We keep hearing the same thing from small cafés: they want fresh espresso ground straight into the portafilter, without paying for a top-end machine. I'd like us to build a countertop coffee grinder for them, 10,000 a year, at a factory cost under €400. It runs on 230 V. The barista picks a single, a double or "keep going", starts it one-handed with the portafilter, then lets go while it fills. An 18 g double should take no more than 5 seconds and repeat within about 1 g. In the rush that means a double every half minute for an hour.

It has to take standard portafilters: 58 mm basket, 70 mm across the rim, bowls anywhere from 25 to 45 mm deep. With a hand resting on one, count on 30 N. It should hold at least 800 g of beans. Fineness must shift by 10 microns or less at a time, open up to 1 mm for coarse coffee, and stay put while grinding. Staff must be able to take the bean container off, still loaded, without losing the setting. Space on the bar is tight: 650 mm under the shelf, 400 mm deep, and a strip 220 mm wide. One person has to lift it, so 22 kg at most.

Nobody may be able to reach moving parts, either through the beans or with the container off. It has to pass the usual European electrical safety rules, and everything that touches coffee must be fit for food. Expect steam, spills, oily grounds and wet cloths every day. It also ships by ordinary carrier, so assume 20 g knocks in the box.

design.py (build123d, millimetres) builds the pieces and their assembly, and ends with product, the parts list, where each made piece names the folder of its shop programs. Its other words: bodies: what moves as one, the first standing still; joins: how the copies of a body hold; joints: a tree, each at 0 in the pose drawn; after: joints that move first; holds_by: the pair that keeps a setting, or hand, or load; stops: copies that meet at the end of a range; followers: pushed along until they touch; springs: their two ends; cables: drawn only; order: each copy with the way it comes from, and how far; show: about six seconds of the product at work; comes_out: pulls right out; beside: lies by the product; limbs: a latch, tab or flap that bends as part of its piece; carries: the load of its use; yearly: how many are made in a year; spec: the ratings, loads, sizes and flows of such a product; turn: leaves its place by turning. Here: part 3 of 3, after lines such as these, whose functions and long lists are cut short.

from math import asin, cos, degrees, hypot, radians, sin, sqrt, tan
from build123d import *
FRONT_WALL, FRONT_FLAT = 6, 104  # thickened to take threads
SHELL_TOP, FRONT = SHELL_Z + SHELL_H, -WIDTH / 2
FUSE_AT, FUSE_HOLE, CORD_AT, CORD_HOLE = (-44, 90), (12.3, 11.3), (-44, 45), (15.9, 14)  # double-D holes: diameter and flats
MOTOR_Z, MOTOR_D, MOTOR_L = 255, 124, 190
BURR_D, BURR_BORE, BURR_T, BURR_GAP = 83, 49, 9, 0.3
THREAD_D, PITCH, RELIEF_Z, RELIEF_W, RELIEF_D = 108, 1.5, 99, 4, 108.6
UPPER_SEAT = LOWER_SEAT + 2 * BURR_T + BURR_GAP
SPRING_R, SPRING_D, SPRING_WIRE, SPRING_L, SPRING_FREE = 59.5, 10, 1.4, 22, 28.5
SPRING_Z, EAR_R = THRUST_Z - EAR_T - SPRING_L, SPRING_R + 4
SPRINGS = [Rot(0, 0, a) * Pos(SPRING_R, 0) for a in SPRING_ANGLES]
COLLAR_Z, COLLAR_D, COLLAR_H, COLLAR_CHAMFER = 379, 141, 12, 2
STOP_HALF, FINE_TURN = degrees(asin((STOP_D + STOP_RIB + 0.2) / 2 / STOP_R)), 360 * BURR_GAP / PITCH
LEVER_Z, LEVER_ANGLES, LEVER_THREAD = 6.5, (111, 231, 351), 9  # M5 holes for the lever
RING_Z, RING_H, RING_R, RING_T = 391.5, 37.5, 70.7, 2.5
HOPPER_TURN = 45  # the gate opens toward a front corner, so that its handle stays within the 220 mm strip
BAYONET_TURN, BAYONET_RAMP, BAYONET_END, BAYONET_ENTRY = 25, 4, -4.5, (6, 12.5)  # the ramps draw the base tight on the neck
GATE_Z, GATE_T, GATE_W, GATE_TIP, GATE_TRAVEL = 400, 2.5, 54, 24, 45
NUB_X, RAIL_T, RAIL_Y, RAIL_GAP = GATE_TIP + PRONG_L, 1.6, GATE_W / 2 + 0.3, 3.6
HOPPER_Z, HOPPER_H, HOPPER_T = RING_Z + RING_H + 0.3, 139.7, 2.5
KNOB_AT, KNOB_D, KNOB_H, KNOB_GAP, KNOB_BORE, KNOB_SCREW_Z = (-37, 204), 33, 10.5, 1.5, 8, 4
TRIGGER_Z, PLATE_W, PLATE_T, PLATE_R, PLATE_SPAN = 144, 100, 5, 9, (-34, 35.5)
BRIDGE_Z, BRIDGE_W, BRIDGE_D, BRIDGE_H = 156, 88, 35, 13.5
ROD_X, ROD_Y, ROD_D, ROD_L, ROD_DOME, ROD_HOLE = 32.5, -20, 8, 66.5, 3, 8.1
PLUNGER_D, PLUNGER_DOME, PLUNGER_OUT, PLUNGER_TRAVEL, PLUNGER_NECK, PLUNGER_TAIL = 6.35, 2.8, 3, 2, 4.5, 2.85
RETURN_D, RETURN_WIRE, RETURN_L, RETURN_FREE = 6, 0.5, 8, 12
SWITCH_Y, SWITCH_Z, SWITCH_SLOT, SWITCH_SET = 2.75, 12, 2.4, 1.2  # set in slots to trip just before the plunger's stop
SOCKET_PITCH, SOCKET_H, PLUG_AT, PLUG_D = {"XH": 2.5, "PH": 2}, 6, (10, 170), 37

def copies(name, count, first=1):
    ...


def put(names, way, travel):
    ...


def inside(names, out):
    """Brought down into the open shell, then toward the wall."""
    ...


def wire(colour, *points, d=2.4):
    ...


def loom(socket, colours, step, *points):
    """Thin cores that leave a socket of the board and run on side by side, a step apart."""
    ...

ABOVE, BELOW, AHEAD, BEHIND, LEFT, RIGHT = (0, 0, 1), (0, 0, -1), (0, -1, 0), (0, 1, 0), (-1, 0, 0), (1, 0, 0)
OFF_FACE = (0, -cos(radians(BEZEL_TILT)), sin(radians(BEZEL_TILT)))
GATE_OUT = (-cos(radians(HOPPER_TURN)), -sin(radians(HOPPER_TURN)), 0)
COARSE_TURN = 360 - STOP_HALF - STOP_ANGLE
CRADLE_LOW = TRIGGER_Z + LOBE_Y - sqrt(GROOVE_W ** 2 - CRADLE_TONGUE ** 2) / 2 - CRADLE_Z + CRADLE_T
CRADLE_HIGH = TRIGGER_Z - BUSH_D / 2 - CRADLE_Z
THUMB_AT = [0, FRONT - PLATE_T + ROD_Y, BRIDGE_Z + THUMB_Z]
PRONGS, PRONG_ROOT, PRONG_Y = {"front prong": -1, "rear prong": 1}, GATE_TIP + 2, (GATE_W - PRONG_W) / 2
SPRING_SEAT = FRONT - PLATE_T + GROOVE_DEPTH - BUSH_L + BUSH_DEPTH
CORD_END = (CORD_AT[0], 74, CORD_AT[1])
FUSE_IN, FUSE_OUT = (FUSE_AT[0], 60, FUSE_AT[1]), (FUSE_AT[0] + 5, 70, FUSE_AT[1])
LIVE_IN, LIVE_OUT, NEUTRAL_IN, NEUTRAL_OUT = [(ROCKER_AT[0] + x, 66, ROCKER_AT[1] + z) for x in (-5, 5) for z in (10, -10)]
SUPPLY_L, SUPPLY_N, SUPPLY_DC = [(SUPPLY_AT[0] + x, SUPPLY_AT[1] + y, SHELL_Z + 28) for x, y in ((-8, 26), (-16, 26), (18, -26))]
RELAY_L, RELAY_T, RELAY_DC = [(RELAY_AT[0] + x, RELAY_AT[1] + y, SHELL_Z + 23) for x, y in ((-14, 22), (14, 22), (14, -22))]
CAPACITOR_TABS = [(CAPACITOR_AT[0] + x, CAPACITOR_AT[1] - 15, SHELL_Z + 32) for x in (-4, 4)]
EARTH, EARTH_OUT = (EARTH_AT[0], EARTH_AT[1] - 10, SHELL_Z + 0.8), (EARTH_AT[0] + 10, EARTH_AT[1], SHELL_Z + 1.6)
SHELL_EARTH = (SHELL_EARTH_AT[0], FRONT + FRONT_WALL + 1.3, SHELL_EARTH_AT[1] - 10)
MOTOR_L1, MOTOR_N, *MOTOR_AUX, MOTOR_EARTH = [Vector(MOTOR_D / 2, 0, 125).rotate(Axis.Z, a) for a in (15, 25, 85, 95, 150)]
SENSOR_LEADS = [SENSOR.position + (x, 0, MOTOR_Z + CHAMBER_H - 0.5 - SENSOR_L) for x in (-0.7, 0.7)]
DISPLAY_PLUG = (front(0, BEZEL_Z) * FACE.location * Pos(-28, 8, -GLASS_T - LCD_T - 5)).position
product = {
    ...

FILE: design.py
    "joints": [
        {"name": "motor", "type": "hinge", "on": "frame", "moves": "rotor", "at": [0, 0, MOTOR_Z], "axis": ABOVE},
        {"name": "fineness", "type": "screw", "on": "frame", "moves": "collar", "at": [0, 0, COLLAR_Z], "axis": ABOVE, "pitch": PITCH,
         "range": [-FINE_TURN, COARSE_TURN], "holds_by": ["Collar-1", "Upper carrier-1"]},  # the springs load this face and the thread, both greased
        {"name": "gap", "type": "slide", "on": "frame", "moves": "carrier", "at": [0, 0, MOTOR_Z + UPPER_SEAT], "axis": ABOVE,
         "range": [-BURR_GAP, PITCH * COARSE_TURN / 360]},  # not worked by hand: it follows the collar
        {"name": "gate", "type": "slide", "on": "carrier", "moves": "gate", "at": [0, 0, GATE_Z], "axis": GATE_OUT, "range": [0, GATE_TRAVEL],
         "holds_by": ["front prong", "Hopper base-1"]},
        {"name": "lid", "type": "slide", "on": "carrier", "moves": "lid", "at": [0, 0, HOPPER_Z + HOPPER_H], "axis": ABOVE, "range": [0, 30],
         "comes_out": True, "holds_by": ["Lid-1", "Hopper-1"]},
        {"name": "left screw", "type": "screw", "on": "frame", "moves": "left screw", "at": THUMB_AT, "axis": LEFT, "pitch": 0.7, "range": [0, 3960], "comes_out": True},
        {"name": "right screw", "type": "screw", "on": "frame", "moves": "right screw", "at": THUMB_AT, "axis": RIGHT, "pitch": 0.7, "range": [0, 3960], "comes_out": True},
        {"name": "cradle", "type": "slide", "on": "frame", "moves": "cradle", "at": [ROD_X, THUMB_AT[1], BRIDGE_Z], "axis": ABOVE,
         "range": [CRADLE_LOW, CRADLE_HIGH], "after": {"left screw": 180, "right screw": 180}, "holds_by": ["Thumb screw-2", "Rod-2"]},  # the left screw clamps too
        {"name": "trigger", "type": "slide", "on": "frame", "moves": "plunger", "at": [0, FRONT, TRIGGER_Z], "axis": BEHIND, "range": [0, PLUNGER_TRAVEL]},
        {"name": "button", "type": "slide", "on": "frame", "moves": "button", "at": [0, FRONT + 10, TRIGGER_Z], "axis": BEHIND, "range": [0, 1.1]},
        {"name": "knob", "type": "hinge", "on": "frame", "moves": "knob", "at": [KNOB_AT[0], FRONT, KNOB_AT[1]], "axis": AHEAD},  # it also pushes in by 0.5
    ],
    "limbs": [{"name": name, "of": "Gate-1", "box": [[PRONG_ROOT, side * PRONG_Y - 3, -1], [NUB_X + 3, side * PRONG_Y + 3, GATE_T + 1]],
               "at": list(Vector(PRONG_ROOT, side * PRONG_Y, 0).rotate(Axis.Z, HOPPER_TURN)), "axis": [0, 0, -side], "range": [0, 3.5]} for name, side in PRONGS.items()],

    "stops": [
        {"joint": "gate", "at": 0, "between": ["Gate-1", "Hopper-1"]}, {"joint": "gate", "at": GATE_TRAVEL, "between": ["Gate-1", "Hopper-1"]},
        {"joint": "cradle", "at": CRADLE_LOW, "between": ["Cradle-1", "Back plate-1"]},
        {"joint": "cradle", "at": CRADLE_HIGH, "between": ["Cradle-1", "Trigger bush-1"]},
        {"joint": "trigger", "at": 0, "between": ["Plunger clip-1", "Trigger bush-1"]},
        {"joint": "trigger", "at": PLUNGER_TRAVEL, "between": ["Plunger-1", "Trigger bush-1"]},
        {"joint": "gap", "at": -BURR_GAP, "between": ["Burr-2", "Burr-1"]},  # this is the collar's fine stop, through the carrier
        {"joint": "fineness", "at": COARSE_TURN, "between": ["Stop screw-1", "Upper carrier-1"]},
    ],
    "followers": [{"joint": "gap", "between": ["Upper carrier-1", "Collar-1"], "toward": 1},
                  {"joint": "button", "between": ["Microswitch button-1", "Plunger-1"], "toward": -1},
                  *[{"joint": name, "between": [name, "Hopper base-1"], "toward": -1} for name in PRONGS]],
    "springs": [
        *[{"copy": name, "from": ["frame", [at.position.X, at.position.Y, MOTOR_Z + SPRING_Z]],
           "to": ["carrier", [at.position.X, at.position.Y, MOTOR_Z + SPRING_Z + SPRING_L]]} for name, at in zip(copies("Carrier spring", 3), SPRINGS)],
        {"copy": "Return spring-1", "from": ["frame", [0, SPRING_SEAT, TRIGGER_Z]], "to": ["plunger", [0, SPRING_SEAT - RETURN_L, TRIGGER_Z]]},
    ],

    "cables": [  # the cord is 1.5 m long, and wires to the base plate, the trigger and the display have 100 of slack
        wire("black", ((PLUG_AT[0] - 26, PLUG_AT[1], PLUG_D / 2), LEFT), ((CORD_AT[0], 105, CORD_AT[1]), AHEAD), (CORD_END, AHEAD), d=7),
        wire("brown", (CORD_END, AHEAD), ((-48, 52, 70), ABOVE), (FUSE_IN, BEHIND)),
        wire("brown", (FUSE_OUT, RIGHT), ((0, 76, 110), RIGHT), (LIVE_IN, BELOW)),
        wire("blue", (CORD_END, AHEAD), ((0, 76, 62), RIGHT), ((60, 60, 100), ABOVE), (NEUTRAL_IN, BELOW)),
        wire("green", (CORD_END, AHEAD), ((-44, 56, 52), AHEAD), (EARTH, BELOW)),
        wire("green", (EARTH_OUT, ABOVE), ((-62, 44, 90), ABOVE), (MOTOR_EARTH, RIGHT)),
        wire("green", (EARTH_OUT, ABOVE), ((-23, 30, 42), AHEAD), ((-12, -50, 48), AHEAD), (SHELL_EARTH, AHEAD)),
        wire("brown", (LIVE_OUT, BELOW), ((42, 44, 58), AHEAD), (RELAY_L, BELOW)),
        wire("brown", (LIVE_OUT, BELOW), ((0, 60, 56), LEFT), (SUPPLY_L, BELOW)),
        wire("blue", (NEUTRAL_OUT, BELOW), ((0, 66, 56), LEFT), (SUPPLY_N, BELOW)),
        wire("blue", (NEUTRAL_OUT, BELOW), ((66, 42, 85), ABOVE), (MOTOR_N, LEFT)),
        wire("brown", (RELAY_T, ABOVE), ((74, 20, 90), ABOVE), (MOTOR_L1, LEFT)),
        *[wire("black", (tab, ABOVE), ((lead.X, 69, 80), ABOVE), (lead, AHEAD)) for tab, lead in zip(CAPACITOR_TABS[::-1], MOTOR_AUX)],
        *loom("supply", ["red", "black"], (-8, 0, 0), (SUPPLY_DC, BELOW)),
        *loom("relay", [None, "black"], (-28, 0, 0), (RELAY_DC, BELOW)),
        *loom("relay", ["red"], (0, 0, 0), ((48, -66, 120), ABOVE), ((44, -66, 300), ABOVE), ((15, -61, 330), ABOVE), (SENSOR_LEADS[0], ABOVE)),
        wire("red", (SENSOR_LEADS[1], BELOW), ((17, -61, 330), BELOW), ((47, -64, 300), BELOW), ((62, -46, 100), BELOW), (RELAY_DC, BELOW), d=1.3),
        *loom("trigger", ["white", "black"], (0, 0, 8.8), ((-16, -70, 110), ABOVE), ((0, FRONT + FRONT_WALL + SWITCH_Z + 5, TRIGGER_Z - SWITCH_Y - 0.5), RIGHT)),
        *loom("encoder", ["yellow", "white", "grey", "black"], (2.5, 0, 0), ((KNOB_AT[0] - 4, FRONT + FRONT_WALL + 4, KNOB_AT[1] - 6.5), ABOVE)),
        *loom("display", ["red", "yellow", "white", "black"], (1.5, 0, 0), ((-54, -68, 190), ABOVE), ((-44, -72, 285), ABOVE), ((-28, FRONT + 6, 302), AHEAD), (DISPLAY_PLUG, AHEAD)),
    ],
    "order": [
        {"group": "spout", "steps": [{"put": ["Spout flange-1"]}, put("Spout-1", AHEAD, 20)]},
        {"group": "motor", "steps": [{"put": ["Motor-1", "Motor shaft-1"]}, put("Key-1", RIGHT, 70)]},
        {"group": "lower burr", "steps": [{"put": ["Lower carrier-1"]}, put("Seal sleeve-1", BELOW, 20), put("Burr-1", ABOVE, 30), put(copies("Burr screw", 3), ABOVE, 30)]},
        {"group": "upper burr", "steps": [{"put": ["Upper carrier-1"]}, put("Burr-2", BELOW, 20), put(copies("Burr screw", 3, 4), BELOW, 30),
                                          put("Bayonet pin-1", BEHIND, 15), put("Bayonet pin-2", AHEAD, 15)]},
        {"group": "unit", "steps": [{"put": ["Chamber-1"]}, put("Shaft seal-1", BELOW, 20), put("Hopper switch-1", ABOVE, 35), put("@motor", BELOW, 40),
                                    put(copies("Motor screw", 4), ABOVE, 140), put("@lower burr", ABOVE, 130), put("Shaft washer-1", ABOVE, 100), put("Shaft screw-1", ABOVE, 110)]},

        {"group": "switch", "steps": [{"put": ["Switch bracket-1"]}, put(["Microswitch-1", "Microswitch button-1"], LEFT, 20),
                                      put(copies("Switch screw", 2), LEFT, 20), put(copies("Switch nut", 2), RIGHT, 20)]},
        {"group": "trigger", "steps": [{"put": ["Trigger bush-1"]}, put("Return spring-1", AHEAD, 20), put("Plunger-1", AHEAD, 35), put("Plunger clip-1", LEFT, 15)]},
        {"group": "holder", "steps": [{"put": ["Back plate-1"]}, put("@trigger", AHEAD, 20), put("@switch", BEHIND, 20),
                                      put(copies("Bracket screw", 2), BEHIND, 25)]},  # the switch is set now, on the bench
        {"group": "cradle", "steps": [{"put": ["Cradle-1"]}, put(copies("Rod", 2), ABOVE, 15)]},
        {"group": "fork", "steps": [{"put": ["Bridge-1"]}, put("@cradle", BELOW, 35), put("Thumb screw-1", LEFT, 15), put("Thumb screw-2", RIGHT, 15)]},
        {"group": "base", "steps": [{"put": ["Base plate-1"]}, put([*copies("Standoff", 4), *copies("Base stud", 3), "Earth stud-1"], BELOW, 15),
                                    *[put(name, ABOVE, 15) for name in (*copies("Earth terminal", 2), "Earth washer-1", "Earth nut-1")],
                                    put(["Control board-1", "Power supply-1", "Relay-1", "Capacitor-1"], ABOVE, 20),
                                    put([*copies("Board screw", 4), *copies("Base nut", 3)], ABOVE, 45), put(copies("Supply screw", 2), BELOW, 15)]},
        {"group": "hopper", "steps": [{"put": ["Hopper base-1"]}, put(copies("Hopper magnet", 2), ABOVE, 40), put("Gate-1", GATE_OUT, 125), put("Hopper-1", ABOVE, 40),
                                      put(copies("Hopper screw", 3), BELOW, 45), put("Finger guard-1", ABOVE, 140), put("Guard screw-1", ABOVE, 140)]},
        {"group": "display", "steps": [{"put": ["Bezel-1"]}, put(copies("Bezel strip", 2), BEHIND, 20), put("Display tape-1", OFF_FACE, 20), put(["Display glass-1", "Display panel-1"], OFF_FACE, 40)]},
        {"put": ["Shell-1"]},
        inside(["Encoder-1", "Encoder shaft-1"], 30), put("Encoder nut-1", AHEAD, 20),
        put("Knob-1", AHEAD, 50), {"put": ["Knob screw-1"], "path": [[0, 0, -18], [0, -50, 0]]},
        put(copies("Bezel bracket", 2), AHEAD, 20), put(copies("Bezel bracket screw", 4), AHEAD, 25),
        inside("Earth washer-2", 30), inside("Earth terminal-3", 30), inside("Earth screw-1", 30), put("Badge-1", AHEAD, 20),
        put(["Mains switch-1", "Fuse holder-1", "Cord grommet-1"], BEHIND, 40), inside("Fuse nut-1", -40),
        put("@unit", ABOVE, 290), put(copies("Arm screw", 4), ABOVE, 50),
        put("Outlet flap-1", AHEAD, 50), put("@spout", AHEAD, 50), put(copies("Spout screw", 2), AHEAD, 90),
        put("@display", AHEAD, 50), put("Bezel screw-1", LEFT, 20), put("Bezel screw-2", RIGHT, 20),
        put("@holder", AHEAD, 50), put(copies("Plate screw", 2), AHEAD, 30), put("@fork", AHEAD, 50), put("Bridge screw-1", AHEAD, 100),
        put("@base", BELOW, 50), put(copies("Foot", 4), BELOW, 20), put(copies("Foot screw", 4), BELOW, 35), put(copies("Foot pad", 4), BELOW, 10),
        put("Cover gasket-1", ABOVE, 40), put("Top cover-1", ABOVE, 55), put(copies("Cover screw", 3), ABOVE, 30),
        put(copies("Carrier spring", 3), ABOVE, 60), put("@upper burr", ABOVE, 100), put("Collar-1", ABOVE, 40), put("Stop screw-1", ABOVE, 45),
        put("Collar lever-1", Vector(RIGHT).rotate(Axis.Z, LEVER_ANGLES[0]), 15), put("Pointer-1", AHEAD, 30), put("Pointer screw-1", AHEAD, 30),
        {**put("@hopper", ABOVE, 25), "turn": {"at": [0, 0, RING_Z], "axis": ABOVE, "angle": BAYONET_TURN}},
        put("Lid-1", ABOVE, 20), put("Tray-1", AHEAD, 130), put("Mains plug-1", BEHIND, 40),  # the plug comes moulded on its cord
    ],
    "show": [
        {"move": {"gate": GATE_TRAVEL}, "seconds": 0.8},
        {"move": {"fineness": -36, "knob": 120}, "seconds": 1},
        {"move": {"left screw": 180, "right screw": 180}, "seconds": 0.4},
        {"move": {"cradle": 8}, "seconds": 0.6},
        {"move": {"left screw": 0, "right screw": 0}, "seconds": 0.4},
        {"move": {"trigger": PLUNGER_TRAVEL}, "seconds": 0.3},
        {"move": {"motor": 2880}, "seconds": 2.2, "steady": True},
        {"move": {"trigger": 0}, "seconds": 0.3},
    ],
    "beside": ["Tray-1"],  # loose on the bench, its tongue between the front feet
    "carries": [{"on": ["Cradle-1"], "newtons": 30}, {"on": ["Hopper-1"], "newtons": 12}],  # a portafilter with the hand on it; the beans
    "spec": {"volts": 230, "watts": 550, "size": [None, None, 577], "grams": 18500,
             "loads": [{"joint": "motor", "newton_metres": 3.75}, {"joint": "fineness", "newton_metres": 8}, {"joint": "gate", "newtons": 60}],
             "work": [{"drive": "trigger", "by": "hand", "out": "button", "travel": 1, "newtons": 1.5},
                      {"drive": "fineness", "by": "hand", "out": "gap", "travel": 1.4, "newtons": 150}]},
}
